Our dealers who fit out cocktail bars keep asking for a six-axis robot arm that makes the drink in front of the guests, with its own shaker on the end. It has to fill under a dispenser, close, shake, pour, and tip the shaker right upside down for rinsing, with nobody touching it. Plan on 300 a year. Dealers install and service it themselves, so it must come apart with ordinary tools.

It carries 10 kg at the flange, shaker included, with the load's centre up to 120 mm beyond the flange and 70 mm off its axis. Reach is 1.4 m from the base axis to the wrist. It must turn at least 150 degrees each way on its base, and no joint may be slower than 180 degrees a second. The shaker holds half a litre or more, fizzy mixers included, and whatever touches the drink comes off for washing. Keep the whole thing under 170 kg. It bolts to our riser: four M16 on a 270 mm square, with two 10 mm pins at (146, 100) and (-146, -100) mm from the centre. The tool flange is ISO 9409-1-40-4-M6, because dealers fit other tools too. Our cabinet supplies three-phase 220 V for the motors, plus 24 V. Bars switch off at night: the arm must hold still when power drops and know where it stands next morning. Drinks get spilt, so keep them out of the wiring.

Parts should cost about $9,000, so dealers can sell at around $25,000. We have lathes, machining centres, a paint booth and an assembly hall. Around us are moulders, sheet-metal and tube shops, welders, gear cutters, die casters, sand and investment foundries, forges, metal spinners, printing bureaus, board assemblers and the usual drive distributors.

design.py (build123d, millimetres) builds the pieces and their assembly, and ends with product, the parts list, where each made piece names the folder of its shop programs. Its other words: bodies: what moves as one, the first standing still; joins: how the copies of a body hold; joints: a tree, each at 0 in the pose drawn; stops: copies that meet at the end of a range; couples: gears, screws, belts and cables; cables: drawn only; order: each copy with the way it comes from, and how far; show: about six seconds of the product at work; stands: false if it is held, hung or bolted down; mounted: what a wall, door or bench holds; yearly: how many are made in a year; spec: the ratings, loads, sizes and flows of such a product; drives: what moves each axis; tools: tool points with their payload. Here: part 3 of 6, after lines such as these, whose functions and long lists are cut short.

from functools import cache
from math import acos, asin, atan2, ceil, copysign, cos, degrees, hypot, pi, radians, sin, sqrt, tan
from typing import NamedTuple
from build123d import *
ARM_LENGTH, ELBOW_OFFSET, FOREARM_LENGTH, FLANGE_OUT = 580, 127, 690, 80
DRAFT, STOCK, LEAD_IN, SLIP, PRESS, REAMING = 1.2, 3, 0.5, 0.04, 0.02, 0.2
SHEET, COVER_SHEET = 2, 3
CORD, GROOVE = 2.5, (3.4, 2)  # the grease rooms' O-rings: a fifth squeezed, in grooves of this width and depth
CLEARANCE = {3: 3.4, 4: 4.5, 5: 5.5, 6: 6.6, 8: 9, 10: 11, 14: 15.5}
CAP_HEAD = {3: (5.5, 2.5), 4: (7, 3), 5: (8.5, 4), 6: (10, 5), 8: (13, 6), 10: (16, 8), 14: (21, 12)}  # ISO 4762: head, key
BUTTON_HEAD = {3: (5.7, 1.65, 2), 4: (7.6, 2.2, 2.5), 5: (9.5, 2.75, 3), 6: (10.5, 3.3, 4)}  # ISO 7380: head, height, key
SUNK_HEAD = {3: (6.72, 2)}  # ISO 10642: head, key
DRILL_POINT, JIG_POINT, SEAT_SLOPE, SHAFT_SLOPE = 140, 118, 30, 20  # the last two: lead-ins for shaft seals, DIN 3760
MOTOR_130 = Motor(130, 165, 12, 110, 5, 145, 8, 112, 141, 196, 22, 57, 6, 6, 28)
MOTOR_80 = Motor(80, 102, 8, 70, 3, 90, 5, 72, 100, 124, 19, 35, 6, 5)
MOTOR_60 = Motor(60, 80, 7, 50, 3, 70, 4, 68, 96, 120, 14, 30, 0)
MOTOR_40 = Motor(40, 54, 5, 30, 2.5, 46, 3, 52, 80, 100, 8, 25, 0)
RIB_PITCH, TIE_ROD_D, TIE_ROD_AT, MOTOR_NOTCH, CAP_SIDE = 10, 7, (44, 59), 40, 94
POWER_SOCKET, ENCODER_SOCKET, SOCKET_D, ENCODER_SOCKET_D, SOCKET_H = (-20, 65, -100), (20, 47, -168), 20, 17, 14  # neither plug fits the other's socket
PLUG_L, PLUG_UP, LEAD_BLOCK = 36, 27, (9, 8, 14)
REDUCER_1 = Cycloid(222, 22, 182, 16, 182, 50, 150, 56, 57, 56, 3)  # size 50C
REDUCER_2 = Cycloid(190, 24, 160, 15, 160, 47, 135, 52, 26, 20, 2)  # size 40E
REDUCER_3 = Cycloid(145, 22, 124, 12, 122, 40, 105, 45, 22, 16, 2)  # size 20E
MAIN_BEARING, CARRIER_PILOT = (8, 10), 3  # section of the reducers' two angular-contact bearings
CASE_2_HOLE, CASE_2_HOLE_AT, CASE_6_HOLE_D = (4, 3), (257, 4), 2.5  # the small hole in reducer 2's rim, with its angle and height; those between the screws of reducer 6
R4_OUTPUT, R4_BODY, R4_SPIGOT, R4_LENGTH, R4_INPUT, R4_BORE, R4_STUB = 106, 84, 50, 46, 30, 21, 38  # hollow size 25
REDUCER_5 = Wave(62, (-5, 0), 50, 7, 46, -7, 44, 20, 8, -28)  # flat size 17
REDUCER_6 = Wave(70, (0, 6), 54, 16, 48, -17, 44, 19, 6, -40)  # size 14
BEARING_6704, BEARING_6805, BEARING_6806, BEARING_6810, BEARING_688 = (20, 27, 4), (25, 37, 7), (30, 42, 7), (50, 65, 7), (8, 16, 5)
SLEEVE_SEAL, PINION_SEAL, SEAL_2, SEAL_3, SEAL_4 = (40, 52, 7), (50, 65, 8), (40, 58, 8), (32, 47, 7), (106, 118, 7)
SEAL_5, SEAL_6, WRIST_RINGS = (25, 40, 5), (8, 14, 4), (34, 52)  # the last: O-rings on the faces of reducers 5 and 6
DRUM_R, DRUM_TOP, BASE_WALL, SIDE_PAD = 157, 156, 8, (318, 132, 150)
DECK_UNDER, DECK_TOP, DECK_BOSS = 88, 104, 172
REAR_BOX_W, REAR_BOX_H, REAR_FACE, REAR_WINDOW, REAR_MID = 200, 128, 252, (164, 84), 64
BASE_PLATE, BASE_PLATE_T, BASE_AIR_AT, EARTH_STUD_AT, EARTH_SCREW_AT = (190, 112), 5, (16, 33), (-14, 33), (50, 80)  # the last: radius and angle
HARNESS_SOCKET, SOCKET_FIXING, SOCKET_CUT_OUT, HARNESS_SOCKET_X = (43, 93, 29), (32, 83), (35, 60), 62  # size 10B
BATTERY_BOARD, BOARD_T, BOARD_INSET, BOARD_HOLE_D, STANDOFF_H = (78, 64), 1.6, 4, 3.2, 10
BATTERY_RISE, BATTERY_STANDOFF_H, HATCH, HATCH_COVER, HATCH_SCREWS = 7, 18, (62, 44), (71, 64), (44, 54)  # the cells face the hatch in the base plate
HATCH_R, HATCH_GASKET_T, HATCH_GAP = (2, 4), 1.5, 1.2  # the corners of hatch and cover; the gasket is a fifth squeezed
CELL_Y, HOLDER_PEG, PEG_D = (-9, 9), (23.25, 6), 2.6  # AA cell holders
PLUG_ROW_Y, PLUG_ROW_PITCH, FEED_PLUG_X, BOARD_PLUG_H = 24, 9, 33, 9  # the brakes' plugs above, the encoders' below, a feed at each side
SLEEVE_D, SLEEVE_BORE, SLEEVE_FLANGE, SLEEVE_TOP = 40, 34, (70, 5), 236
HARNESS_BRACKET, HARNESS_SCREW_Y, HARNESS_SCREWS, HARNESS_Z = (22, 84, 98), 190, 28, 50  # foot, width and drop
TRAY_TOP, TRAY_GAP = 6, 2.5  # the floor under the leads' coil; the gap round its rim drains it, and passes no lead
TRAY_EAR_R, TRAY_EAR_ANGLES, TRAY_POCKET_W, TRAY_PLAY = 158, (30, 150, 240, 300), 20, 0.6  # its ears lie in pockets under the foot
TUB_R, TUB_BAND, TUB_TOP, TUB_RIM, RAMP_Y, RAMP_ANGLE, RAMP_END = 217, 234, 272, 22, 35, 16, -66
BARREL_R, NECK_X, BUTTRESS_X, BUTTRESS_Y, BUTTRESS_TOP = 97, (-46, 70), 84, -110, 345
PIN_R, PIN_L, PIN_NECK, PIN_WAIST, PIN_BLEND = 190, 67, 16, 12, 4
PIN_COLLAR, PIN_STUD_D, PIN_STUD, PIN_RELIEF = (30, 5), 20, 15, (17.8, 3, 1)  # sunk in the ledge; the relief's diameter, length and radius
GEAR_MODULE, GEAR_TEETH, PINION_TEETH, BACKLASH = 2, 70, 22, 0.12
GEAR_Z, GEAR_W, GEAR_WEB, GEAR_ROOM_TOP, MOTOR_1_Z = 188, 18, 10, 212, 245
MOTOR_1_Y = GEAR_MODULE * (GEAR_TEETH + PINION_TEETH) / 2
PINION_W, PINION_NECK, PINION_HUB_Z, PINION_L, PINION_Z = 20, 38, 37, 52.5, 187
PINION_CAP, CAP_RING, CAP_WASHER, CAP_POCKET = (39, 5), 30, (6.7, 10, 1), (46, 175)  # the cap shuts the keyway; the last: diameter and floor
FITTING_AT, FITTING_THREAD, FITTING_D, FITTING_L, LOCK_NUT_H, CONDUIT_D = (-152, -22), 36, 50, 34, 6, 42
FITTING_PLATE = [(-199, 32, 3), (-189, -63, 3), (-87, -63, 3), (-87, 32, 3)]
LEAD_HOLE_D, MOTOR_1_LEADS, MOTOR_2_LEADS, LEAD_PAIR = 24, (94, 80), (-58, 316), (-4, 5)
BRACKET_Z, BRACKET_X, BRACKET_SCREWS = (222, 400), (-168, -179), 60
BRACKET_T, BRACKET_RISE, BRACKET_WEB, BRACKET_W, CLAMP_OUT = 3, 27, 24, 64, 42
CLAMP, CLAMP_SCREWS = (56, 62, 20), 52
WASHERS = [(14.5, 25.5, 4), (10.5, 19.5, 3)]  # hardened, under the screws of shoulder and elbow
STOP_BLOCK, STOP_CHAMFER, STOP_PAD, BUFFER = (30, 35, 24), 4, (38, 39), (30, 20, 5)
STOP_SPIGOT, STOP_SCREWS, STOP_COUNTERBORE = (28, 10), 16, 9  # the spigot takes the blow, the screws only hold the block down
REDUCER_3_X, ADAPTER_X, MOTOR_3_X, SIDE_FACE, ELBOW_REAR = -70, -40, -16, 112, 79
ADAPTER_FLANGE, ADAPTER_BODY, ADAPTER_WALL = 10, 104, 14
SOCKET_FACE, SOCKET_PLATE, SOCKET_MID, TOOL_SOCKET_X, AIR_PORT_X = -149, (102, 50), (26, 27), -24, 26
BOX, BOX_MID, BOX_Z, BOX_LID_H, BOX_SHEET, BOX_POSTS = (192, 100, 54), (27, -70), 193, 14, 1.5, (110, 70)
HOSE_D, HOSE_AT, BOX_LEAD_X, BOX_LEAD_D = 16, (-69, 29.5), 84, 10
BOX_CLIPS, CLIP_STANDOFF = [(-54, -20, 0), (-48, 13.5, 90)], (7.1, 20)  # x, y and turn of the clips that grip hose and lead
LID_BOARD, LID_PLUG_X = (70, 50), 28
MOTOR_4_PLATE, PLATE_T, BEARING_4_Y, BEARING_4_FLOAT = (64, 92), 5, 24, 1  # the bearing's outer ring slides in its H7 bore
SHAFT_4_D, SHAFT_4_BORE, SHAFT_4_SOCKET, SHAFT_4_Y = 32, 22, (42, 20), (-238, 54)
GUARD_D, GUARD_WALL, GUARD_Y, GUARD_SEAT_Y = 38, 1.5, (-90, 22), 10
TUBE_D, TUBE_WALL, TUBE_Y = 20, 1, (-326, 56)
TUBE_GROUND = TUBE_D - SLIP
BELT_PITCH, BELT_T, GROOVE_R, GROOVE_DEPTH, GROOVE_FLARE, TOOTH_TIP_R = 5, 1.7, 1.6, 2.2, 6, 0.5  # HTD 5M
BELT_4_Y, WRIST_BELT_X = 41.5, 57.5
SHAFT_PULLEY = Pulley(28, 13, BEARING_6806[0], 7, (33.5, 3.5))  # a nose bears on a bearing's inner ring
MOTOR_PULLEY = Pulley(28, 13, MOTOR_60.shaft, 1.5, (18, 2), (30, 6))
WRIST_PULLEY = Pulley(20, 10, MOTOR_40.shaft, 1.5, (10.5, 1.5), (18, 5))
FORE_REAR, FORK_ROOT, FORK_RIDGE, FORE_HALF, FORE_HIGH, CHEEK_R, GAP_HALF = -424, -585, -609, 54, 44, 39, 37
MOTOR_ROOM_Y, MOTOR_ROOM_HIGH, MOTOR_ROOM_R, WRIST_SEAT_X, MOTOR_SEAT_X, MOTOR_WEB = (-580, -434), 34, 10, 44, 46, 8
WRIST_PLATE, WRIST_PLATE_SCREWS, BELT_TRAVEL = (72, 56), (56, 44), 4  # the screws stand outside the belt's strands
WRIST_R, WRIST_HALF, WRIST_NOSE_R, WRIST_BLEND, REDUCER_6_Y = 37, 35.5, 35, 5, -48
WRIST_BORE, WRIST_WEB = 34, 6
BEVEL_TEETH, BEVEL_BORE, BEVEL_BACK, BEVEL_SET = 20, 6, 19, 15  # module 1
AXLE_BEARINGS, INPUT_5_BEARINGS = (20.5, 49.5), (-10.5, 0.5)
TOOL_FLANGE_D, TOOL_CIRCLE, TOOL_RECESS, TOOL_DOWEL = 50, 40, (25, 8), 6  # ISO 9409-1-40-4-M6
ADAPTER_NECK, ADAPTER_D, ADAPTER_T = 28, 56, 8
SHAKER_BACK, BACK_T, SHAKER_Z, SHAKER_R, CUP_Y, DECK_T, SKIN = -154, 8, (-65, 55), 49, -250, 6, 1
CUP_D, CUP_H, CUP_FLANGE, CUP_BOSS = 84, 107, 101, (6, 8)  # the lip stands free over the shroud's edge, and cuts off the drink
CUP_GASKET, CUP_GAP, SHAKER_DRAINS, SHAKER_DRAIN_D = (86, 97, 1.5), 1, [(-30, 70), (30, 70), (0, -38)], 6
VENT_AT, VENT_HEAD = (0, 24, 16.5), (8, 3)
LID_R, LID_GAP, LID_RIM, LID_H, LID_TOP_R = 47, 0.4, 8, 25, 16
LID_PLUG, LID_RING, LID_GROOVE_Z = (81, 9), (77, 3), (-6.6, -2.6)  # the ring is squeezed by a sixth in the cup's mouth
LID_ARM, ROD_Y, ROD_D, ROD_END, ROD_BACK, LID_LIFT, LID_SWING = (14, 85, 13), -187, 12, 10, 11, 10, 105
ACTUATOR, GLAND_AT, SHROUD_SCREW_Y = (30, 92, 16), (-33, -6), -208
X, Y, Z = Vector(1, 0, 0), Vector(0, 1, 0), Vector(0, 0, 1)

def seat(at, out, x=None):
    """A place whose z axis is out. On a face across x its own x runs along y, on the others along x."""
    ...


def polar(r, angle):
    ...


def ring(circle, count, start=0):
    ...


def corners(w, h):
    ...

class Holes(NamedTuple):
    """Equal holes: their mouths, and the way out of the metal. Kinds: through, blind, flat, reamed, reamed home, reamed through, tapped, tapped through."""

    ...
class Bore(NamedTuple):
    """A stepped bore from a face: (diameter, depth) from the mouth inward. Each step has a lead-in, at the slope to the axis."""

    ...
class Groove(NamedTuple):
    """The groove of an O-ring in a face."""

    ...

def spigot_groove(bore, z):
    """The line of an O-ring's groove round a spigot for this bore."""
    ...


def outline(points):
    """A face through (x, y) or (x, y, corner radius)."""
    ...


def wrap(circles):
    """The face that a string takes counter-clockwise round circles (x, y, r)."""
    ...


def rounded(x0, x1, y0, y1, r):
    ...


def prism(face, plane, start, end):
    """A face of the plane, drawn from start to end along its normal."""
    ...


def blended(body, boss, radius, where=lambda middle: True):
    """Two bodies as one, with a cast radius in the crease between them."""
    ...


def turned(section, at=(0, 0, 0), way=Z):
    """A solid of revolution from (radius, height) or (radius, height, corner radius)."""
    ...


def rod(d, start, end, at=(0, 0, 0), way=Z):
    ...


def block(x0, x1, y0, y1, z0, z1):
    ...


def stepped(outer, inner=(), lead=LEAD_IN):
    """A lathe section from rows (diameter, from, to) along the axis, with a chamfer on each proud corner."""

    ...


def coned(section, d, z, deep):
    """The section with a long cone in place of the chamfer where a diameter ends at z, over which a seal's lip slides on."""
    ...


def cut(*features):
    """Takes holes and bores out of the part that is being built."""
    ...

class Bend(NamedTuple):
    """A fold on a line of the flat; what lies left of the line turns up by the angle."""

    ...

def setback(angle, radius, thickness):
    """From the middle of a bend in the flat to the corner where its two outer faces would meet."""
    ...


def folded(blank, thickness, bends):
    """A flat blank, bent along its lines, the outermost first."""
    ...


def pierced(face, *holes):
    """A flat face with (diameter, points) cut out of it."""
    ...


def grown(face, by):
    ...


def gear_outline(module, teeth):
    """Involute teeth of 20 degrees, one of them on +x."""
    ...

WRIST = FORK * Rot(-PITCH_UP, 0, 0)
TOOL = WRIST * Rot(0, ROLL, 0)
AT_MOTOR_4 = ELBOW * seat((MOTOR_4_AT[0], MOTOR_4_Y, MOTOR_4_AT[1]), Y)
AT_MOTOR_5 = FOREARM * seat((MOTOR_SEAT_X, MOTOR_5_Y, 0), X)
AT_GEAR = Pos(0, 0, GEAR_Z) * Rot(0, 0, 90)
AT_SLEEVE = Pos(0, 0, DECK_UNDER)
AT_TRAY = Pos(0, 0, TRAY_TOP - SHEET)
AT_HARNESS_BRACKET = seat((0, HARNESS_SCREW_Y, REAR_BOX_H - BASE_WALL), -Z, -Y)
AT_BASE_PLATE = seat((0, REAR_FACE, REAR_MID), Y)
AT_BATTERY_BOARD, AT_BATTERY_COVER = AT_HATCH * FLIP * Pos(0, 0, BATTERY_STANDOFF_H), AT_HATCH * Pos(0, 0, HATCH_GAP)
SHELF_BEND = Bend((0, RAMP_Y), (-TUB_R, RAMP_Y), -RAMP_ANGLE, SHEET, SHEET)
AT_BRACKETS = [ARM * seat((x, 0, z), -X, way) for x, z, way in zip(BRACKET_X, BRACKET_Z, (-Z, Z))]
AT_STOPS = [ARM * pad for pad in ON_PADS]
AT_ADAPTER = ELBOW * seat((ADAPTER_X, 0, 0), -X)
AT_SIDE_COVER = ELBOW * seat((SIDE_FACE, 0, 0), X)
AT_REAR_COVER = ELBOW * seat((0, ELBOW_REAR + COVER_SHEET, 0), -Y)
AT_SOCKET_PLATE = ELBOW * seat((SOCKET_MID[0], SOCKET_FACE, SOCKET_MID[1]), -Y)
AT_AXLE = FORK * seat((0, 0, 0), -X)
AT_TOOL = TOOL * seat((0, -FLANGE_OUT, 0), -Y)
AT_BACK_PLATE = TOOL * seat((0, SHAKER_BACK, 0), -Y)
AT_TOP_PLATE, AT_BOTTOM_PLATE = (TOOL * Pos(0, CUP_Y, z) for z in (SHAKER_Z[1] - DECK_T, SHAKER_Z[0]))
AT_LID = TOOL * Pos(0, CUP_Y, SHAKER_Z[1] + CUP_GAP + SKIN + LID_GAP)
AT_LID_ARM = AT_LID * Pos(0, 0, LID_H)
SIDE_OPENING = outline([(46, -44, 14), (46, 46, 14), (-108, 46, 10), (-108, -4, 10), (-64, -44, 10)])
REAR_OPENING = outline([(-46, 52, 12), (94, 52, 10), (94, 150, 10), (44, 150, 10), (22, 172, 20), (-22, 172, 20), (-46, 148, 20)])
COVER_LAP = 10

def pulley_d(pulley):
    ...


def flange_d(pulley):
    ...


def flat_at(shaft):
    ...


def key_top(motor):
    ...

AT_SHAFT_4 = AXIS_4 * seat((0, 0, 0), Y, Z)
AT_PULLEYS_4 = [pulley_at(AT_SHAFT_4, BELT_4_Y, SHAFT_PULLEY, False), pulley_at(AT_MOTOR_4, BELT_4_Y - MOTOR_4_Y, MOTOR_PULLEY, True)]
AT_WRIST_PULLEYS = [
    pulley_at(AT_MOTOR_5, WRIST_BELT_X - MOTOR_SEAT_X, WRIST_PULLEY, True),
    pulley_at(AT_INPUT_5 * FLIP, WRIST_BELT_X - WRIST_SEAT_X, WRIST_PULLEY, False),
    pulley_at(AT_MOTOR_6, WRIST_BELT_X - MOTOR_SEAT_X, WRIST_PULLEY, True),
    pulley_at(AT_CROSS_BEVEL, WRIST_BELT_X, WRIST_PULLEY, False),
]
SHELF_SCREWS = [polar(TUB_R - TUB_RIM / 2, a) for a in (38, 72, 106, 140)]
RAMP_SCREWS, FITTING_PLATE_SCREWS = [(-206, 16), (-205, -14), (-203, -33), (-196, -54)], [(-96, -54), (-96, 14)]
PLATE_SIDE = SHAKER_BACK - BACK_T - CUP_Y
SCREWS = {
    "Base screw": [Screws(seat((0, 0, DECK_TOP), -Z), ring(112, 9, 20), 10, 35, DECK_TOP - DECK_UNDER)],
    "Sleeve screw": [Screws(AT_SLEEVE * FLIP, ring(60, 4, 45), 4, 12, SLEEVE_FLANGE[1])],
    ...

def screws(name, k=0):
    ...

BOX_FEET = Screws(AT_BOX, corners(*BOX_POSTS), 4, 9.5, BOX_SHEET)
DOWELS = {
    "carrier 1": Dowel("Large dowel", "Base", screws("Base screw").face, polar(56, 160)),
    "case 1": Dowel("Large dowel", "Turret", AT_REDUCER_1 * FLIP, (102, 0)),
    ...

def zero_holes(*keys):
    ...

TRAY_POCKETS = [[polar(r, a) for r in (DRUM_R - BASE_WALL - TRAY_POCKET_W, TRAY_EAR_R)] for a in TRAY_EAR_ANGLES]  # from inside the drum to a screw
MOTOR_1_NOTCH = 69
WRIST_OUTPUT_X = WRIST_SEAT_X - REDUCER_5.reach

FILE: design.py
WRIST_BORES = [
    Bore((-WRIST_HALF, 0, 0), -X, [(SEAL_5[1], SEAL_5[2] + 0.5), (BEARING_6805[1] - PRESS, SEAL_5[2] + 1 + BEARING_6805[2]), (WRIST_BORE, WRIST_HALF + WRIST_OUTPUT_X - WRIST_WEB)], slope=SEAT_SLOPE),
    Bore((WRIST_HALF, 0, 0), X, [(REDUCER_5.output, WRIST_HALF - WRIST_OUTPUT_X)]),
    Bore((0, REDUCER_6_Y, 0), -Y, [(REDUCER_6.rear, 1 - REDUCER_6.rear_z)]),
]
WRIST_PORTS = [s.holes(WRIST, 1, s.d, WRIST_R - WRIST_BORE / 2 + 1.5, "tapped through") for s in SCREWS["Grease plug"][:2]]  # in and out, for the mitre gears
WRIST_GROOVES = [Groove((WRIST_OUTPUT_X, 0, 0), X, WRIST_RINGS[0]), Groove((0, REDUCER_6_Y, 0), -Y, WRIST_RINGS[1])]

@cache
def wrist_body():
    half = WRIST_NOSE_R + WRIST_BLEND + 0.5
    barrel = turned([(0, -half - 1), (WRIST_R, -half), (WRIST_R, half), (0, half + 1)], way=X)
    nose = turned([(0, 0), (WRIST_NOSE_R, 0), (WRIST_NOSE_R, 2 - REDUCER_6_Y), (0, 3 - REDUCER_6_Y)], way=-Y)
    with BuildPart() as body:
        add(blended(barrel, nose, WRIST_BLEND))
    return body.part


@cache
def wrist_room():
    with BuildPart() as room:
        add([rod(WRIST_BORE - 4, -42, WRIST_OUTPUT_X - WRIST_WEB - 2, way=X), rod(14, 0, 30, way=X), rod(REDUCER_5.output - 4, WRIST_OUTPUT_X + 2, 42, way=X)])
        add([rod(26, 0, 40, way=-Y), rod(REDUCER_6.rear - 4, 32, 54, way=-Y)])
    return room.part


def make_wrist_body():
    with BuildPart() as wrist:
        add(wrist_body())
        add(wrist_room(), mode=Mode.SUBTRACT)
        add(block(-WRIST_HALF, WRIST_HALF, REDUCER_6_Y, 50, -50, 50), mode=Mode.INTERSECT)
        cut(*WRIST_BORES)
        cut(screws("Wrist screw").clear(WRIST, -1), screws("Reducer 6 screw").tapped(WRIST), *WRIST_PORTS)
        cut(*WRIST_GROOVES, DOWELS["output 5"].tight(WRIST), *zero_holes("5 hole", "6 hole"))
    return wrist.part


# ================================================================ turned and geared pieces, about z
SLEEVE_L = SLEEVE_TOP - DECK_UNDER
SLEEVE = coned(stepped([(SLEEVE_FLANGE[0], -SLEEVE_FLANGE[1], 0), (SLEEVE_D - SLIP, 0, SLEEVE_L)], [(SLEEVE_BORE, -SLEEVE_FLANGE[1], SLEEVE_L)]), SLEEVE_D - SLIP, SLEEVE_L, 1.5)


def make_cable_sleeve():
    with BuildPart() as sleeve:
        add(turned(SLEEVE))
        cut(screws("Sleeve screw").clear(AT_SLEEVE))
    return sleeve.part


def gear_d(teeth):
    return GEAR_MODULE * (teeth + 2)


GEAR_BLANK = stepped([(gear_d(GEAR_TEETH), 0, GEAR_W)], [(REDUCER_1.pinion, 0, GEAR_WEB), (112, GEAR_WEB, GEAR_W)])

PINION_STEPS = [(gear_d(PINION_TEETH), 0, PINION_W), (PINION_NECK, PINION_W, PINION_HUB_Z), (PINION_SEAL[0], PINION_HUB_Z, PINION_L)]
PINION_BLANK = coned(stepped(PINION_STEPS, [(MOTOR_130.shaft, 0, PINION_L)]), PINION_SEAL[0], PINION_HUB_Z, 1.75)
KEYWAY_TO = key_top(MOTOR_130) + 0.3  # DIN 6885


def gaps(teeth, width):
    """The metal that the hob takes from a blank."""
    with BuildPart() as part:
        add(rod(gear_d(teeth) + 4, -1, width + 1))
        add(prism(gear_outline(GEAR_MODULE, teeth), Plane.XY, -1, width + 1), mode=Mode.SUBTRACT)
    return part.part


def make_centre_gear():
    with BuildPart() as gear:
        add(turned(GEAR_BLANK))
        add(gaps(GEAR_TEETH, GEAR_W), mode=Mode.SUBTRACT)
        cut(screws("Gear screw").clear(AT_GEAR))
    return gear.part


def make_pinion():
    with BuildPart() as pinion:
        add(turned(PINION_BLANK))
        add(gaps(PINION_TEETH, PINION_W), mode=Mode.SUBTRACT)
        add(block(0, KEYWAY_TO, -MOTOR_130.key / 2, MOTOR_130.key / 2, 0, PINION_L), mode=Mode.SUBTRACT)
    return pinion.part


PINION_CAP_BLANK = stepped([(PINION_CAP[0], 0, PINION_CAP[1])], [(CLEARANCE[MOTOR_130.end_screw], 0, PINION_CAP[1])], 0.3)
CAP_GROOVE = Groove((0, 0, 0), -Z, CAP_RING)


def make_pinion_cap():
    """It draws the pinion on to the shoulder of the motor's shaft. Its O-ring and the sealing washer under its screw keep the grease out of bore and keyway."""
    with BuildPart() as cap:
        add(turned(PINION_CAP_BLANK))
        cut(CAP_GROOVE)
    return cap.part


PIN_FLATS, PIN_TAPER = (10, 8), (25, 35)
PIN_ROOT = [
    (PIN_STUD_D / 2 - 1, -PIN_STUD), (PIN_STUD_D / 2, 1 - PIN_STUD), (PIN_STUD_D / 2, -PIN_RELIEF[1]), *((PIN_RELIEF[0] / 2, z, PIN_RELIEF[2]) for z in (-PIN_RELIEF[1], 0)),
    *stepped([(PIN_COLLAR[0] - SLIP, 0, PIN_COLLAR[1])])[:4],
]
PIN_SHANK = [(PIN_NECK / 2, PIN_TAPER[0]), (PIN_WAIST / 2, PIN_TAPER[1]), (PIN_WAIST / 2, PIN_L - 13), (6.5, PIN_L - 10.5), (6.5, PIN_L - 1), (5.5, PIN_L)]
STOP_PIN = [(0, -PIN_STUD), *PIN_ROOT, (PIN_NECK / 2, PIN_COLLAR[1], PIN_BLEND), *PIN_SHANK, (0, PIN_L)]


def make_stop_pin():
    """It bears the drive's peak torque unharmed. A crash at full speed with full load, 380 J, bends its smooth neck by 40 degrees, at 570 N m, and then it is renewed;
    it would pass over the stop at 70. Collar and thread, drawn tight in their seat, bear three times what the neck passes on to them."""
    across, length = PIN_FLATS
    with BuildPart() as pin:
        add(turned(STOP_PIN))
        add([block(across / 2, 10, -10, 10, PIN_L - length, PIN_L), block(-10, -across / 2, -10, 10, PIN_L - length, PIN_L)], mode=Mode.SUBTRACT)
    return pin.part


STOP_BLOCK_HOLES = [screws("Stop screw").counterbore(AT_STOPS[0], STOP_COUNTERBORE), screws("Stop screw").clear(AT_STOPS[0])]


def make_stop_block():
    d, length = STOP_SPIGOT
    with BuildPart() as stop:
        Box(*STOP_BLOCK, align=(Align.CENTER, Align.CENTER, Align.MIN))
        chamfer(stop.edges().filter_by(Axis.Y).group_by(Axis.Z)[-1], STOP_CHAMFER)
        add(rod(d - SLIP, -length, 0))
        chamfer(stop.edges().sort_by(Axis.Z)[0], LEAD_IN)
        cut(*STOP_BLOCK_HOLES)
    return stop.part


def make_stop_buffer():
    """A pad of hard rubber, bonded to each face that a stop strikes with."""
    with BuildPart() as buffer:
        Box(*BUFFER, align=(Align.CENTER, Align.CENTER, Align.MIN))
    return buffer.part


def washer_face(bore, outside):
    with BuildSketch() as sketch:
        Circle(outside / 2)
        Circle(bore / 2, mode=Mode.SUBTRACT)
    return sketch.sketch.face()


def washer(bore, outside, thickness):
    """As wide as the screws' pitch lets it be, it spreads their preload over the aluminium."""
    with BuildPart() as part:
        extrude(washer_face(bore, outside), thickness, dir=Z)
    return part.part


def make_shoulder_washer():
    return washer(*WASHERS[0])


def make_elbow_washer():
    return washer(*WASHERS[1])


ADAPTER_BACK = ADAPTER_X - MOTOR_3_X
SEAL_3_Z = ADAPTER_BACK + MOTOR_80.pilot_h + 1
MOTOR_ADAPTER = stepped(
    [(ADAPTER_BODY - 0.2, ADAPTER_BACK, 0), (REDUCER_3.spigot - 2 * SLIP, 0, ADAPTER_FLANGE)],
    [(MOTOR_80.pilot, ADAPTER_BACK, SEAL_3_Z), (SEAL_3[1], SEAL_3_Z, SEAL_3_Z + SEAL_3[2]), (40, SEAL_3_Z + SEAL_3[2], -8), (76, -8, ADAPTER_FLANGE)],
)
ADAPTER_GROOVE = spigot_groove(ADAPTER_BODY, -ADAPTER_WALL / 2)
ADAPTER_HOLES = [screws("Adapter screw").clear(AT_ADAPTER), screws("Adapter screw").counterbore(AT_ADAPTER, ADAPTER_FLANGE - 5), screws("Motor 3 screw").tapped(AT_ADAPTER)]


def make_motor_adapter():
    with BuildPart() as adapter:
        add(turned(MOTOR_ADAPTER))
        add(turned(ADAPTER_GROOVE), mode=Mode.SUBTRACT)
        cut(*ADAPTER_HOLES)
    return adapter.part


def flat(shaft, z0, z1):
    """What a set screw's flat takes from a shaft."""
    return block(flat_at(shaft), shaft, -shaft, shaft, z0, z1)


SOCKET_END, TUBE_BEARING_Y = SHAFT_4_Y[0] + SHAFT_4_SOCKET[1], SHAFT_4_Y[1] - BEARING_6704[2]
DRIVE_SHAFT = stepped(
    [
        (SHAFT_4_SOCKET[0], SHAFT_4_Y[0], SOCKET_END + 6),
        (SHAFT_4_D, SOCKET_END + 6, BEARING_4_Y),
        (BEARING_6806[0] - SLIP / 2, BEARING_4_Y, SHAFT_4_Y[1]),  # g6: the bearing slips on, and is set with retaining compound
    ],
    [
        (R4_INPUT, SHAFT_4_Y[0], SOCKET_END),
        (SHAFT_4_BORE, SOCKET_END, TUBE_BEARING_Y - 1),
        (SHAFT_4_BORE + 2, TUBE_BEARING_Y - 1, TUBE_BEARING_Y),
        (BEARING_6704[1] + SLIP / 2, TUBE_BEARING_Y, SHAFT_4_Y[1]),
    ],
)
SHAFT_FLAT_Y = (BELT_4_Y - SHAFT_PULLEY.flange - 0.5, BELT_4_Y + 0.5)
SHAFT_SET_HOLE = screws("Shaft set screw").tapped(AT_SHAFT_4, 8)


def make_drive_shaft():
    with BuildPart() as shaft:
        add(turned(DRIVE_SHAFT))
        add(flat(BEARING_6806[0], *SHAFT_FLAT_Y), mode=Mode.SUBTRACT)
        cut(SHAFT_SET_HOLE)
    return shaft.part


def make_shaft_guard():
    """It keeps the leads in the elbow off the drive shaft."""
    with BuildPart() as guard:
        add(rod(GUARD_D, *GUARD_Y))
        add(rod(GUARD_D - 2 * GUARD_WALL, *GUARD_Y), mode=Mode.SUBTRACT)
    return guard.part


TUBE_LEAD_IN = (0.5, 1.5)
CABLE_TUBE = [
    (TUBE_GROUND / 2 - TUBE_LEAD_IN[0], TUBE_Y[0]), (TUBE_GROUND / 2, TUBE_Y[0] + TUBE_LEAD_IN[1]), (TUBE_GROUND / 2, TUBE_Y[1] - TUBE_LEAD_IN[1]), (TUBE_GROUND / 2 - TUBE_LEAD_IN[0], TUBE_Y[1]),
    *((TUBE_D / 2 - TUBE_WALL, y) for y in TUBE_Y[::-1]),
]


def make_cable_tube():
    """It is pressed into the forearm, in a seat that is bored with the reducer's pilot. Its rear end floats in a ball bearing in the drive shaft."""
    with BuildPart() as tube:
        add(turned(CABLE_TUBE))
    return tube.part


def pulley_blank(pulley):
    back, end = -pulley.flange - pulley.nose[1], pulley.width + (pulley.hub[1] if pulley.hub else 0)
    rows = [(pulley.nose[0], back, -pulley.flange), (flange_d(pulley), -pulley.flange, 0), (pulley_d(pulley), 0, pulley.width)]
    return stepped(rows + ([(pulley.hub[0], pulley.width, end)] if pulley.hub else []), [(pulley.bore, back, end)], 0.3)


def pulley_teeth(pulley):
    """The HTD form: grooves with a round root and flared flanks, one of them on +x, and teeth with rounded tips."""
    rim = pulley_d(pulley) / 2
    groove = wrap([(0, 0, GROOVE_R), (BELT_PITCH, 0, GROOVE_R + BELT_PITCH * sin(radians(GROOVE_FLARE)))]) & outline(corners(2 * GROOVE_DEPTH, BELT_PITCH))
    with BuildSketch() as teeth:
        Circle(rim)
        with PolarLocations(rim - GROOVE_DEPTH + GROOVE_R, pulley.teeth):
            add(groove, mode=Mode.SUBTRACT)
        fillet([v for v in teeth.vertices() if hypot(v.X, v.Y) > rim - 0.01], TOOTH_TIP_R)
    return teeth.sketch.face()


def pulley_hole(fixing, frame):
    return fixing.tapped(frame, fixing.length - fixing.grip + 0.5)


def toothed(pulley, fixing, frame):
    """A pulley with one flange; its mate stands the other way round."""
    with BuildPart() as part:
        add(turned(pulley_blank(pulley)))
        with BuildSketch():
            Circle(flange_d(pulley) / 2)
            add(pulley_teeth(pulley), mode=Mode.SUBTRACT)
        extrude(amount=pulley.width, mode=Mode.SUBTRACT)
        cut(pulley_hole(fixing, frame))
    return part.part


PULLEYS = {
    "Shaft pulley": (SHAFT_PULLEY, screws("Pulley set screw", 0), AT_PULLEYS_4[0]),
    "Motor pulley": (MOTOR_PULLEY, screws("Pulley set screw", 1), AT_PULLEYS_4[1]),
    "Wrist pulley": (WRIST_PULLEY, screws("Wrist set screw"), AT_WRIST_PULLEYS[0]),
}


def make_shaft_pulley():
    return toothed(*PULLEYS["Shaft pulley"])


def make_motor_pulley():
    return toothed(*PULLEYS["Motor pulley"])


def make_wrist_pulley():
    return toothed(*PULLEYS["Wrist pulley"])


AXLE_END, SEAL_6_Z, JOURNAL_D = AXLE_BEARINGS[1] + BEARING_688[2], AXLE_BEARINGS[0] + BEARING_688[2] + 1 + SEAL_6[2], BEARING_6805[0] - SLIP / 2
AXLE_OUTSIDE = [
    (JOURNAL_D, AXLE_BEARINGS[0], GAP_HALF),  # g6: the wrist's thin bearing floats on it
    (REDUCER_5.front - SLIP, GAP_HALF, WRIST_SEAT_X),
    (REDUCER_5.flange, WRIST_SEAT_X, WRIST_SEAT_X + 5),
    (24, WRIST_SEAT_X + 5, AXLE_END),
]
AXLE_INSIDE = [
    (BEARING_688[1], AXLE_BEARINGS[0], AXLE_BEARINGS[0] + BEARING_688[2]),  # H7: this bearing comes in on the shaft
    (SEAL_6[1], AXLE_BEARINGS[0] + BEARING_688[2], SEAL_6_Z),
    (12, SEAL_6_Z, AXLE_BEARINGS[1] - 2),
    (14, AXLE_BEARINGS[1] - 2, AXLE_BEARINGS[1]),
    (BEARING_688[1] - PRESS / 2, AXLE_BEARINGS[1], AXLE_END),
]
STUB_AXLE = coned(stepped(AXLE_OUTSIDE, AXLE_INSIDE, 0.3), JOURNAL_D, AXLE_BEARINGS[0], 1.25)


def make_stub_axle():
    with BuildPart() as axle:
        add(turned(STUB_AXLE))
        cut(screws("Cheek screw", 1).clear(AT_AXLE))
    return axle.part


CROSS_ENDS = (8, 72)
CROSS_STEPS = [
    (BEVEL_BORE - SLIP / 2, CROSS_ENDS[0], BEVEL_BACK),
    (10, BEVEL_BACK, AXLE_BEARINGS[0]),
    (BEARING_688[0] + 0.004, AXLE_BEARINGS[0], SEAL_6_Z),  # k5
    (BEARING_688[0] - SLIP / 2, SEAL_6_Z + 1, CROSS_ENDS[1]),  # it slips through the outer bearing, and is set in it with retaining compound
]
CROSS_SHAFT = coned(stepped(CROSS_STEPS, lead=0.3), CROSS_STEPS[-1][0], CROSS_ENDS[1], 0.7)
CROSS_FLATS = [(BEVEL_BORE, CROSS_ENDS[0], BEVEL_BACK - 1), (BEARING_688[0], CROSS_ENDS[1] - 8, CROSS_ENDS[1])]


def make_cross_shaft():
    with BuildPart() as shaft:
        add(turned(CROSS_SHAFT))
        add([flat(*row) for row in CROSS_FLATS], mode=Mode.SUBTRACT)
    return shaft.part


GEAR_SPACER = stepped([(9, BEVEL_BACK, REDUCER_6.rear_z - REDUCER_6_Y - 0.5)], [(BEVEL_BORE + 0.1, BEVEL_BACK, REDUCER_6.rear_z - REDUCER_6_Y - 0.5)], 0)


def make_gear_spacer():
    """From the shoulder of reducer 6's input it sets the mitre gear's mounting distance, and takes its thrust."""
    with BuildPart() as spacer:
        add(turned(GEAR_SPACER))
    return spacer.part


FLANGE_T = FLANGE_OUT + REDUCER_6_Y - REDUCER_6.reach
TOOL_FLANGE = stepped([(TOOL_FLANGE_D, -FLANGE_T - 2, 0)], [(REDUCER_6.output, -FLANGE_T - 2, -FLANGE_T), (8, -FLANGE_T, -TOOL_RECESS[1]), (TOOL_RECESS[0], -TOOL_RECESS[1], 0)])
FLANGE_HOLES = [screws("Flange screw").clear(AT_TOOL), screws("Tool screw").tapped(AT_TOOL, FLANGE_T + 2), Holes([(0, TOOL_CIRCLE / 2, 0)], Z, TOOL_DOWEL, FLANGE_T + 2, "reamed through")]


def make_tool_flange():
    with BuildPart() as flange:
        add(turned(TOOL_FLANGE))
        cut(*FLANGE_HOLES, DOWELS["output 6"].tight(AT_TOOL))
    return flange.part


NECK_END = -SHAKER_BACK - FLANGE_OUT + 2
TOOL_ADAPTER = stepped([(TOOL_RECESS[0] - SLIP, -3.5, 0), (ADAPTER_D, 0, ADAPTER_T), (ADAPTER_NECK - SLIP, ADAPTER_T, NECK_END)])
TOOL_ADAPTER_HOLES = [screws("Tool screw").clear(AT_TOOL, -1), screws("Back plate screw").tapped(AT_TOOL), Holes([(0, TOOL_CIRCLE / 2, 0)], -Z, TOOL_DOWEL - 1.5 * PRESS, ADAPTER_T, "reamed through")]


def make_tool_adapter():
    with BuildPart() as adapter:
        add(turned(TOOL_ADAPTER))
        cut(*TOOL_ADAPTER_HOLES, DOWELS["back plate"].tight(AT_TOOL))
    return adapter.part


PLUG_R, PLUG_END = LID_PLUG[0] / 2, -LID_PLUG[1]
LID_HOLLOW = [(0, 11), (32, 11), (36, 7), (36, PLUG_END)]
LID_OUTSIDE = [(PLUG_R - 1.5, PLUG_END), (PLUG_R, PLUG_END + 1.5), (PLUG_R, 0), (LID_R - 0.3, 0), (LID_R, 0.3), (LID_R, LID_RIM), (LID_TOP_R, LID_H)]
LID_GROOVE = [(r, LID_GROOVE_Z[k]) for r, k in ((PLUG_R, 0), (LID_RING[0] / 2, 0), (LID_RING[0] / 2, 1), (PLUG_R, 1))]
VENT_SEAT = Holes([(*VENT_AT[:2], LID_H)], Z, VENT_HEAD[0] + 2, LID_H - VENT_AT[2], "flat")
VENT_HOLE = Holes([VENT_AT], Z, 5, VENT_AT[2] - LID_HOLLOW[0][1], "tapped through")


def make_lid():
    """Its plug goes straight down into the cup's mouth."""
    with BuildPart() as lid:
        add(turned([*LID_HOLLOW, *LID_OUTSIDE, (0, LID_H)]))
        add(turned(LID_GROOVE), mode=Mode.SUBTRACT)
        cut(screws("Lid screw").tapped(AT_LID), VENT_SEAT, VENT_HOLE)
    return lid.part


CUP_CORNER, CUP_LIP = 10, 1


def make_cup():
    r, lip = CUP_D / 2, CUP_FLANGE / 2
    outside = [(0, 0), (r, 0, CUP_CORNER + SKIN), (r, CUP_H, CUP_LIP), (lip, CUP_H)]
    inside = [(lip, CUP_H + SKIN), (r - SKIN, CUP_H + SKIN, CUP_LIP + SKIN), (r - SKIN, SKIN, CUP_CORNER), (0, SKIN)]
    with BuildPart() as cup:
        add(turned(outside + inside))
    return cup.part


# ================================================================ milled plates
def motor_plate_face(motor, size, fixing):
    """A belt motor's plate, with slots to tension the belt; a wrist motor's has an eye for the spring gauge at each end."""
    with BuildSketch() as sketch:
        RectangleRounded(*size, 10 if motor is MOTOR_60 else 6)
        with Locations(*fixing.points):
            SlotCenterToCenter(2 if motor is MOTOR_60 else BELT_TRAVEL, CLEARANCE[fixing.d], mode=Mode.SUBTRACT)
        if motor is MOTOR_40:
            with GridLocations(WRIST_PLATE_SCREWS[0], 0, 2, 1):
                Circle(PLATE_T / 2, mode=Mode.SUBTRACT)
    return sketch.sketch.face()


def motor_plate(motor, size, fixing, holder, frame):
    with BuildPart() as plate:
        extrude(motor_plate_face(motor, size, fixing), PLATE_T, dir=Z)
        cut(Bore((0, 0, 0), -Z, [(motor.pilot, PLATE_T)]), holder.tapped(frame, PLATE_T))
    return plate.part


MOTOR_PLATES = [
    (MOTOR_60, MOTOR_4_PLATE, screws("Motor plate screw"), screws("Motor 4 screw"), AT_MOTOR_4),
    (MOTOR_40, WRIST_PLATE, screws("Motor plate screw", 1), screws("Wrist motor screw"), AT_MOTOR_5),
]


def make_motor_4_plate():
    return motor_plate(*MOTOR_PLATES[0])


def make_wrist_motor_plate():
    return motor_plate(*MOTOR_PLATES[1])


BACK_RECESS = Bore((0, 0, 0), -Z, [(ADAPTER_NECK, 2)])
BACK_DOWEL = DOWELS["back plate"].slip(AT_BACK_PLATE, BACK_T - 2)
BACK_HOLES = [
    screws("Back plate screw").clear(AT_BACK_PLATE, -1),
    *(s.clear(AT_BACK_PLATE) for s in SCREWS["Frame screw"]),
    Holes([(*GLAND_AT, 0)], -Z, 20, BACK_T, "tapped through"),
]


def make_back_plate():
    with BuildPart() as plate:
        add(block(-SHAKER_R, SHAKER_R, *SHAKER_Z, 0, BACK_T))
        cut(BACK_RECESS, BACK_DOWEL, *BACK_HOLES)
    return plate.part


def deck_face():
    with BuildSketch() as sketch:
        Circle(SHAKER_R)
        Rectangle(2 * SHAKER_R, PLATE_SIDE, align=(Align.CENTER, Align.MIN))
    return sketch.sketch.face()


DECK_EDGE_HOLES = [s.tapped(AT_TOP_PLATE) for s in [screws("Frame screw"), *SCREWS["Shroud screw"][:2]]]
CUP_SEAT = Bore((0, 0, DECK_T), Z, [(CUP_D + 0.4, DECK_T)], 0.8)
ACTUATOR_SEAT = Holes([(0, ROD_Y - CUP_Y, DECK_T)], Z, ACTUATOR[2], DECK_T)
ACTUATOR_HOLES = screws("Actuator screw").clear(AT_TOP_PLATE)
ACTUATOR_SINKS = [Bore(at, Z, [(ACTUATOR_HOLES.d, DECK_T)], (SUNK_HEAD[3][0] - ACTUATOR_HOLES.d) / 2) for at in ACTUATOR_HOLES.at]
BOTTOM_HOLES = [screws("Cup screw").clear(AT_BOTTOM_PLATE), Holes([(*p, 0) for p in SHAKER_DRAINS], -Z, SHAKER_DRAIN_D, DECK_T)]


def make_top_plate():
    with BuildPart() as plate:
        extrude(deck_face(), DECK_T, dir=Z)
        cut(CUP_SEAT, ACTUATOR_SEAT, *ACTUATOR_SINKS, *DECK_EDGE_HOLES)
    return plate.part


def make_bottom_plate():
    with BuildPart() as plate:
        extrude(deck_face(), DECK_T, dir=Z)
        cut(*DECK_EDGE_HOLES, *BOTTOM_HOLES)
    return plate.part


LID_ARM_Y = (ROD_Y - CUP_Y + ROD_BACK - LID_ARM[1], ROD_Y - CUP_Y + ROD_BACK)

LID_ARM_HOLES = [
    screws("Lid screw").clear(AT_LID_ARM),
    screws("Lid screw").counterbore(AT_LID_ARM, LID_ARM[2] - 7),
    Holes([(0, ROD_Y - CUP_Y, LID_ARM[2])], Z, ROD_END, LID_ARM[2], "reamed through"),
    screws("Rod set screw").tapped(AT_LID_ARM, ROD_BACK - 2),
]


def make_lid_arm():
    with BuildPart() as arm:
        add(block(-LID_ARM[0] / 2, LID_ARM[0] / 2, *LID_ARM_Y, 0, LID_ARM[2]))
        cut(*LID_ARM_HOLES)
    return arm.part


# ================================================================ sheet pieces: the blank, its bends, its tapped holes
def cleared(fixing, frame):
    return CLEARANCE[fixing.d], fixing.clear(frame).at


def sheet(blank, thickness, bends=(), holes=()):
    with BuildPart() as part:
        add(folded(blank, thickness, bends))
        if holes:
            cut(*holes)
    return part.part


def shelf_cover():
    side, notch, rear = -BUTTRESS_X - 3, MOTOR_1_NOTCH, MOTOR_1_Y + MOTOR_1_NOTCH
    plan = [(side, RAMP_END + 3), (side, 44), (-notch, 44), (-notch, rear, 4), (notch, rear, 4), (notch, 44), (152, 44), (238, 146), (238, 238), (-238, 238), (-238, RAMP_END + 3)]
    with BuildSketch() as blank:
        add(outline(plan))
        Circle(TUB_R - 1, mode=Mode.INTERSECT)
    holes = [(CLEARANCE[5], SHELF_SCREWS + RAMP_SCREWS + FITTING_PLATE_SCREWS), (FITTING_THREAD + 0.5, [FITTING_AT]), (LEAD_HOLE_D, [MOTOR_1_LEADS])]
    return pierced(blank.sketch.face(), *holes), SHEET, [SHELF_BEND], []


def make_shelf_cover():
    return sheet(*shelf_cover())


def fitting_plate():
    return pierced(outline(FITTING_PLATE), (CLEARANCE[5], FITTING_PLATE_SCREWS), (FITTING_THREAD + 0.5, [FITTING_AT])), SHEET, [], []


def make_fitting_plate():
    return sheet(*fitting_plate())


def harness_bracket():
    """It holds the outer end of the leads' coil, behind the drum."""
    (foot, wide, drop), back = HARNESS_BRACKET, setback(90, BRACKET_T, BRACKET_T)
    fold, clamp = foot - back, REAR_BOX_H - BASE_WALL - HARNESS_Z
    blank = pierced(rounded(-10, fold + drop - back, -wide / 2, wide / 2, 5), cleared(screws("Harness screw"), AT_HARNESS_BRACKET), (SLEEVE_BORE, [(fold + clamp - back, 0)]))
    return blank, BRACKET_T, [Bend((fold, wide / 2), (fold, -wide / 2), 90, BRACKET_T, BRACKET_T)], [screws("Earth bar screw").tapped(AT_HARNESS_BRACKET, BRACKET_T)]


def make_harness_bracket():
    return sheet(*harness_bracket())


def coil_tray():
    """The leads' coil slides on it as axis 1 winds and unwinds it. Tray and screws lie above the foot's face."""
    with BuildSketch() as blank:
        Circle(DRUM_R - BASE_WALL - TRAY_GAP)
        add([wrap([(*p, (TRAY_POCKET_W - TRAY_PLAY) / 2) for p in ends]) for ends in TRAY_POCKETS])
    return pierced(blank.sketch.face(), cleared(screws("Tray screw, thread lock"), AT_TRAY)), SHEET, [], []


def make_coil_tray():
    return sheet(*coil_tray())


STANDOFF_D, AIR_PORT_D, AIR_PORT_AT = 4.2, 8, (AIR_PORT_X, -4)


def base_plate():
    t = BASE_PLATE_T
    with BuildSketch() as blank:
        RectangleRounded(*BASE_PLATE, 4)
        with Locations((HARNESS_SOCKET_X, 0), (-HARNESS_SOCKET_X, 0)):
            RectangleRounded(*SOCKET_CUT_OUT, 2, mode=Mode.SUBTRACT)
        with Locations((0, -BATTERY_RISE)):
            RectangleRounded(*HATCH, HATCH_R[0], mode=Mode.SUBTRACT)
    clinched = [Holes([(x, y - BATTERY_RISE, t) for x, y in screws("Board screw").points], Z, STANDOFF_D, t), Holes([(*EARTH_STUD_AT, t)], Z, 5, t)]
    face = pierced(blank.sketch.face(), cleared(screws("Base plate screw"), AT_BASE_PLATE), (AIR_PORT_D + 0.4, [BASE_AIR_AT]))
    return face, t, [], [*clinched, *(s.tapped(AT_BASE_PLATE, t) for s in SCREWS["Socket screw"] + SCREWS["Battery cover screw"])]


def make_base_plate():
    return sheet(*base_plate())


def battery_cover():
    """The cells are changed behind it, with the robot in place and its harness untouched."""
    w, h = HATCH_COVER
    return pierced(rounded(-w / 2, w / 2, -h / 2, h / 2, HATCH_R[1]), cleared(screws("Battery cover screw"), AT_BATTERY_COVER)), SHEET, [], []


def make_battery_cover():
    return sheet(*battery_cover())


def battery_gasket():
    with BuildSketch() as blank:
        add(battery_cover()[0])
        RectangleRounded(*HATCH, HATCH_R[0], mode=Mode.SUBTRACT)
    return blank.sketch.face(), HATCH_GASKET_T, [], []


def make_battery_gasket():
    return sheet(*battery_gasket())


def conduit_bracket():
    back, half, foot = setback(90, BRACKET_T, BRACKET_T), BRACKET_W / 2, BRACKET_SCREWS / 2 + 8
    first = BRACKET_WEB - back
    second = first + BRACKET_RISE - 2 * back
    end = second + CLAMP_OUT + CLAMP[2] / 2 + 2 - (BRACKET_WEB - BRACKET_T) - back
    side = [(-10, foot, 6), (8, foot, 4), (14, half), (end, half, 3)]
    blank = outline(side + [(p[0], -p[1], *p[2:]) for p in side[::-1]])
    bends = [Bend((x, half), (x, -half), angle, BRACKET_T, BRACKET_T) for x, angle in ((second, -90), (first, 90))]
    return pierced(blank, cleared(screws("Bracket screw"), AT_BRACKETS[0])), BRACKET_T, bends, [screws("Clamp screw").holes(AT_BRACKETS[0], 0, CLEARANCE[4], BRACKET_T, "through")]


def make_conduit_bracket():
    return sheet(*conduit_bracket())


def side_cover():
    return pierced(grown(SIDE_OPENING, COVER_LAP), cleared(screws("Elbow cover screw", 0), AT_SIDE_COVER)), COVER_SHEET, [], []


def make_side_cover():
    return sheet(*side_cover())


def rear_cover():
    return pierced(grown(REAR_OPENING, COVER_LAP), cleared(screws("Elbow cover screw", 1), AT_REAR_COVER)), COVER_SHEET, [], []


def make_rear_cover():
    return sheet(*rear_cover())


AT_TOOL_SOCKET, AT_AIR_PORT = screws("Tool socket screw").face, AT_SOCKET_PLATE * Pos(*AIR_PORT_AT, COVER_SHEET)


def socket_plate():
    w, h = SOCKET_PLATE
    blank = pierced(rounded(-w / 2, w / 2, -h / 2, h / 2, 4), cleared(screws("Elbow cover screw", 2), AT_SOCKET_PLATE), (19, [(TOOL_SOCKET_X, -3)]), (AIR_PORT_D + 0.4, [AIR_PORT_AT]))
    return blank, COVER_SHEET, [], [screws("Tool socket screw").tapped(AT_SOCKET_PLATE, COVER_SHEET)]


def make_socket_plate():
    return sheet(*socket_plate())


def tray(length, width, height):
    """A blank with four flanges, to outside sizes; the long flanges reach over the ends of the short ones."""
    t, r = BOX_SHEET, 1
    back = setback(90, r, t)
    x, y, root_x, root_y = length / 2 - back, width / 2 - back, length / 2 - r - t, width / 2 - r - t
    clear = 2 * y - root_y + 1
    quarter = [(x + height - back, root_y - 0.8), (root_x - 0.8, root_y - 0.8), (root_x - 0.8, clear), (length / 2, clear), (length / 2, y + height - back)]
    half = quarter + [(-u, v) for u, v in quarter[::-1]]
    lines = [((-root_x, y), (root_x, y)), ((root_x, -y), (-root_x, -y)), ((x, root_y), (x, -root_y)), ((-x, -root_y), (-x, root_y))]
    return outline(half + [(-u, -v) for u, v in half]), [Bend(a, b, 90, r, t) for a, b in lines], y - back


BOX_BODY = (BOX[0] - 2 * BOX_SHEET - 0.6, BOX[1] - 2 * BOX_SHEET - 0.6, BOX[2] - 3)
HOSE_HOLE = HOSE_D + 3


def junction_box():
    blank, bends, wall = tray(*BOX_BODY)
    holes = [(CLEARANCE[4], BOX_FEET.points), (HOSE_HOLE, [(HOSE_AT[0], -wall - HOSE_AT[1])]), (BOX_LEAD_D, [(BOX_LEAD_X, 0)])]
    clinched = [Holes([(x, y, BOX_SHEET) for x, y, *_ in points], Z, d, BOX_SHEET) for d, points in ((STANDOFF_D, screws("Board screw", 1).points), (CLIP_STANDOFF[0], BOX_CLIPS))]
    return pierced(blank, *holes), BOX_SHEET, bends, clinched


def make_junction_box():
    return sheet(*junction_box())


def box_lid():
    blank, bends, _ = tray(*BOX[:2], BOX_LID_H)
    return pierced(blank, (CLEARANCE[4], BOX_FEET.points)), BOX_SHEET, bends, []


def make_box_lid():
    return sheet(*box_lid())


AT_SHROUD = TOOL * seat((-SHAKER_R - SKIN, SHAKER_BACK, SHAKER_Z[1]), X, -Y)


def shroud():
    side, high = SHAKER_BACK - CUP_Y, SHAKER_Z[1] - SHAKER_Z[0]
    length = 2 * side + Bend((), (), 180, SHAKER_R, SKIN).allowance
    screw = SHAKER_BACK - SHROUD_SCREW_Y
    holes = [(x, y) for x in (screw, length - screw) for y in (DECK_T / 2, high - DECK_T / 2)]
    blank = outline([(0, 0), (length, 0), (length, high), (0, high)])
    return pierced(blank, (CLEARANCE[3], holes)), SKIN, [Bend((length / 2, high), (length / 2, 0), 180, SHAKER_R, SKIN)], []


def make_shroud():
    return sheet(*shroud())


def board(size, *holes):
    with BuildPart() as part:
        extrude(pierced(outline(corners(*size)), *holes), BOARD_T, dir=Z)
    return part.part


def plug_row(y):
    """The middles of the six axes' plugs on the battery board."""
    return [((2.5 - k) * PLUG_ROW_PITCH, y) for k in range(6)]


def make_battery_board():
    """Its cells face the hatch. Its plugs face inward, and share out the cells to the six encoders and the cabinet's brake output to the six brakes."""
    pegs = [(side * HOLDER_PEG[0], y + side * HOLDER_PEG[1]) for y in CELL_Y for side in (1, -1)]
    return board(BATTERY_BOARD, (BOARD_HOLE_D, screws("Board screw", 0).points), (PEG_D, pegs))


def make_lid_board():
    return board(LID_BOARD, (BOARD_HOLE_D, screws("Board screw", 1).points))


# ================================================================ bought pieces
def hexagon(across, start, end):
    return prism(outline([polar(across / sqrt(3), 60 * k) for k in range(6)]), Plane.XY, start, end)


@cache
def make_screw(norm, d, length):
    tip = [(0, -length), (d / 2 - 0.12 * min(d, 5), -length), (d / 2, 0.12 * min(d, 5) - length), (d / 2, 0)]
    if norm == "ISO4762":
        (head, key), high = CAP_HEAD[d], d
        crown = [(head / 2, 0), (head / 2, 0.9 * d), (0.45 * head, d)]
    elif norm == "ISO7380":
        head, high, key = BUTTON_HEAD[d]
        crown = [(head / 2, 0), (head / 2, high, 0.8 * high)]
    elif norm == "ISO10642":
        (head, key), high = SUNK_HEAD[d], 0
        tip[-1], crown = (d / 2, (d - head) / 2), [(head / 2, 0)]
    else:
        crown, high, key = [], 0, d / 2
    with BuildPart() as screw:
        add(turned([*tip, *crown, (0, high)]))
        add(hexagon(key, high - (0.55 * high or 0.4 * d), high), mode=Mode.SUBTRACT)
    return screw.part


@cache
def make_nut(d, across, high, collar=0):
    with BuildPart() as nut:
        add([hexagon(across, 0, high), *([rod(0.8 * across, high, high + collar)] if collar else [])])
        add(rod(d, 0, high + collar), mode=Mode.SUBTRACT)
    return nut.part


def make_stud(d, length):
    with BuildPart() as stud:
        add(turned([(0, 0), (d / 2, 0), (d / 2, length - 0.6), (d / 2 - 0.6, length), (0, length)]))
    return stud.part


@cache
def make_o_ring(bore, cord=CORD):
    with BuildPart() as part:
        Torus((bore + cord) / 2, cord / 2)
    return part.part


@cache
def make_ring(bore, outside, width):
    with BuildPart() as part:
        with BuildSketch():
            Circle(outside / 2)
            Circle(bore / 2, mode=Mode.SUBTRACT)
        extrude(amount=width)
    return part.part


def race_d(size):
    return size[0] + 0.32 * (size[1] - size[0])


def make_inner_ring(size):
    return make_ring(size[0], race_d(size), size[2])


def make_outer_ring(size):
    return make_ring(race_d(size) + 0.1, size[1], size[2])


def make_lip_seal(size):
    r0, r1, w = size[0] / 2, size[1] / 2, size[2]
    t = min(1.5, (r1 - r0) / 4)
    with BuildPart() as seal:
        add(turned([(r1, 0), (r1, w), (r1 - t, w), (r1 - t, t), (r0 + 1.5 * t, t), (r0 + 1.5 * t, w - 1), (r0 + 0.4 * t, w - 1), (r0, w - 1 - t), (r0 + t / 2, 0)]))
    return seal.part


def motor_section(motor, side, notch):
    """The square of a motor's case, with its corners cut back for the fixing screws."""
    with BuildSketch() as sketch:
        Rectangle(side, side)
        with Locations(*corners(2 * notch + side, 2 * notch + side)):
            RectangleRounded(side, side, side / 24, mode=Mode.SUBTRACT)
        if motor is MOTOR_130:
            ribs = int(notch // RIB_PITCH) - 1
            with PolarLocations(side / 2, 4):
                with GridLocations(0, RIB_PITCH, 1, 2 * ribs + 1):
                    Rectangle(5, RIB_PITCH / 2.5, mode=Mode.SUBTRACT)
    return sketch.sketch.face()


def notch_of(motor):
    return MOTOR_NOTCH if motor is MOTOR_130 else motor.circle / sqrt(8) - CAP_HEAD[motor.screw][0] / 2 - 0.6


def lead_blocks(motor):
    """Where the power and encoder plugs of a small motor sit; their leads leave toward the flange."""
    return [Vector(side * (LEAD_BLOCK[0] / 2 + 0.5), motor.side / 2 + LEAD_BLOCK[1] / 2, -motor.length + 4 + LEAD_BLOCK[2]) for side in (-1, 1)]


@cache
def make_motor_stator(motor):
    with BuildPart() as stator:
        with BuildSketch():
            Rectangle(motor.side, motor.side)
            Circle(motor.corner / 2, mode=Mode.INTERSECT)
        extrude(amount=-motor.flange)
        add(prism(motor_section(motor, motor.side, notch_of(motor)), Plane.XY, -motor.stator, -motor.flange))
        add(rod(motor.pilot - SLIP, 0, motor.pilot_h))
        add([rod((motor.shoulder or motor.shaft) + 0.1, -motor.stator, motor.pilot_h), rod(0.5 * motor.side + 1, 7 - motor.stator, -motor.flange - 3)], mode=Mode.SUBTRACT)
        cut(Holes([(*p, 0) for p in ring(motor.circle, 4, 45)], Z, CLEARANCE[motor.screw], motor.flange))
        if motor is MOTOR_130:
            add(rod(SOCKET_D, -3, SOCKET_H, POWER_SOCKET, Y))
    return stator.part


TIE_RODS = [(sx * TIE_ROD_AT[1], sy * TIE_ROD_AT[0]) for sx in (1, -1) for sy in (1, -1)]


@cache
def make_motor_brake(motor):
    """The rear end shield with the spring-applied brake."""
    with BuildPart() as brake:
        add(prism(motor_section(motor, motor.side, notch_of(motor)), Plane.XY, -motor.brake, -motor.stator))
        add([rod(motor.shaft + 0.1, -motor.brake, -motor.stator), rod(0.55 * motor.side + 1, -motor.stator - 14, -motor.stator - 8)], mode=Mode.SUBTRACT)
        if motor is MOTOR_130:
            for x, y in TIE_RODS:
                add(block(x - 5, x + 5, y - 5, y + 5, -motor.brake, 5 - motor.brake) - rod(14, -motor.brake, 0, (x / abs(x) * 51.3, y / abs(y) * 51.3, 0)))
    return brake.part


@cache
def make_motor_encoder(motor):
    """The end cap with the absolute encoder."""
    with BuildPart() as cap:
        if motor is MOTOR_130:
            add(prism(motor_section(motor, CAP_SIDE, 32), Plane.XY, 3 - motor.length, -motor.brake))
            add(turned([(0, -motor.length), (42, -motor.length), (46, 3 - motor.length), (46, -motor.brake), (0, -motor.brake)]))
            add(rod(ENCODER_SOCKET_D, -3, SOCKET_H + 18, ENCODER_SOCKET, Y))
        else:
            add(prism(motor_section(motor, motor.side, notch_of(motor)), Plane.XY, -motor.length, -motor.brake))
            w, h, long = LEAD_BLOCK
            add([block(p.X - w / 2, p.X + w / 2, p.Y - h / 2, p.Y + h / 2, p.Z - long, p.Z) for p in lead_blocks(motor)])
        add([rod(motor.shaft + 0.1, -motor.brake - 8, -motor.brake), rod(0.5 * motor.side, -motor.brake - 14, -motor.brake - 8)], mode=Mode.SUBTRACT)
    return cap.part


def make_tie_rod():
    with BuildPart() as part:
        Cylinder(TIE_ROD_D / 2, MOTOR_130.brake - 5 - MOTOR_130.flange, align=(Align.CENTER, Align.CENTER, Align.MAX))
    return part.part


def shaft_thread(motor):
    return Holes([(0, 0, motor.shaft_l)], Z, motor.end_screw, 3 * motor.end_screw, "tapped")


@cache
def make_motor_rotor(motor):
    """Shaft, magnets, brake disc and code disc."""
    d, back = motor.shaft, -motor.stator
    rows = [
        (0.5 * motor.side - 2, -motor.brake - 12, -motor.brake - 10),
        (d, -motor.brake - 10, back - 13.5),
        (0.55 * motor.side, back - 13.5, back - 8.5),
        (d, back - 8.5, back + 7.1),
        (0.5 * motor.side, back + 7.1, -motor.flange - 3.1),
        (motor.shoulder or d, -motor.flange - 3.1, motor.pilot_h + 0.5),
        (d - 0.02, motor.pilot_h + 0.5, motor.shaft_l),
    ]
    with BuildPart() as rotor:
        add(turned(stepped(rows, lead=0.3)))
        if motor.key:
            add(block(d / 2 - 3, key_top(motor), 0.01 - motor.key / 2, motor.key / 2 - 0.01, motor.pilot_h + 5, motor.shaft_l - 3))
            cut(shaft_thread(motor))
        else:
            add(flat(d, motor.pilot_h + 2, motor.shaft_l), mode=Mode.SUBTRACT)
    return rotor.part


@cache
def make_motor_plug(d):
    """A right-angle plug on z = 0, the end of its socket's thread; the lead leaves along +x."""
    r = d / 2
    with BuildPart() as plug:
        add(turned([(r, -9), (r + 3, -9), (r + 3, 4), (r, 6), (r, PLUG_UP - 8, 6), (0, PLUG_UP - 8), (0, 0), (r, 0)]))
        add(turned([(0, 0), (r - 2, 0), (r - 2, PLUG_L - 12), (r - 4, PLUG_L), (0, PLUG_L)], (0, 0, PLUG_UP - 17), X))
    return plug.part


def bearing_z(unit):
    """Where a cycloidal reducer's two main bearings begin."""
    return 4 - unit.spigot_h, unit.length - MAIN_BEARING[1] - 4


def make_cycloid_case(unit, fixing, dowel, frame, *holes):
    rear, front = bearing_z(unit)
    outer = [(unit.spigot - SLIP, -unit.spigot_h, 0), (unit.flange, 0, unit.flange_t), (unit.body, unit.flange_t, unit.length)]
    inner = [(unit.carrier + 0.1, -unit.spigot_h, rear + MAIN_BEARING[1]), (unit.carrier - 6, rear + MAIN_BEARING[1], front), (unit.carrier + 0.1, front, unit.length)]
    with BuildPart() as case:
        add(turned(stepped(outer, inner, 0.8)))
        add(turned(spigot_groove(unit.spigot, -unit.spigot_h / 2)), mode=Mode.SUBTRACT)
        cut(fixing.clear(frame), dowel.slip(frame, unit.flange_t), *holes)
    return case.part


RIM_HOLE_2 = Holes([(*polar(REDUCER_2.flange / 2, CASE_2_HOLE_AT[0]), CASE_2_HOLE_AT[1])], Vector(polar(1, CASE_2_HOLE_AT[0])), *CASE_2_HOLE, "flat")


def make_main_bearing(unit):
    return make_ring(unit.carrier - 2 * MAIN_BEARING[0] + 0.1, unit.carrier + 0.1, MAIN_BEARING[1])
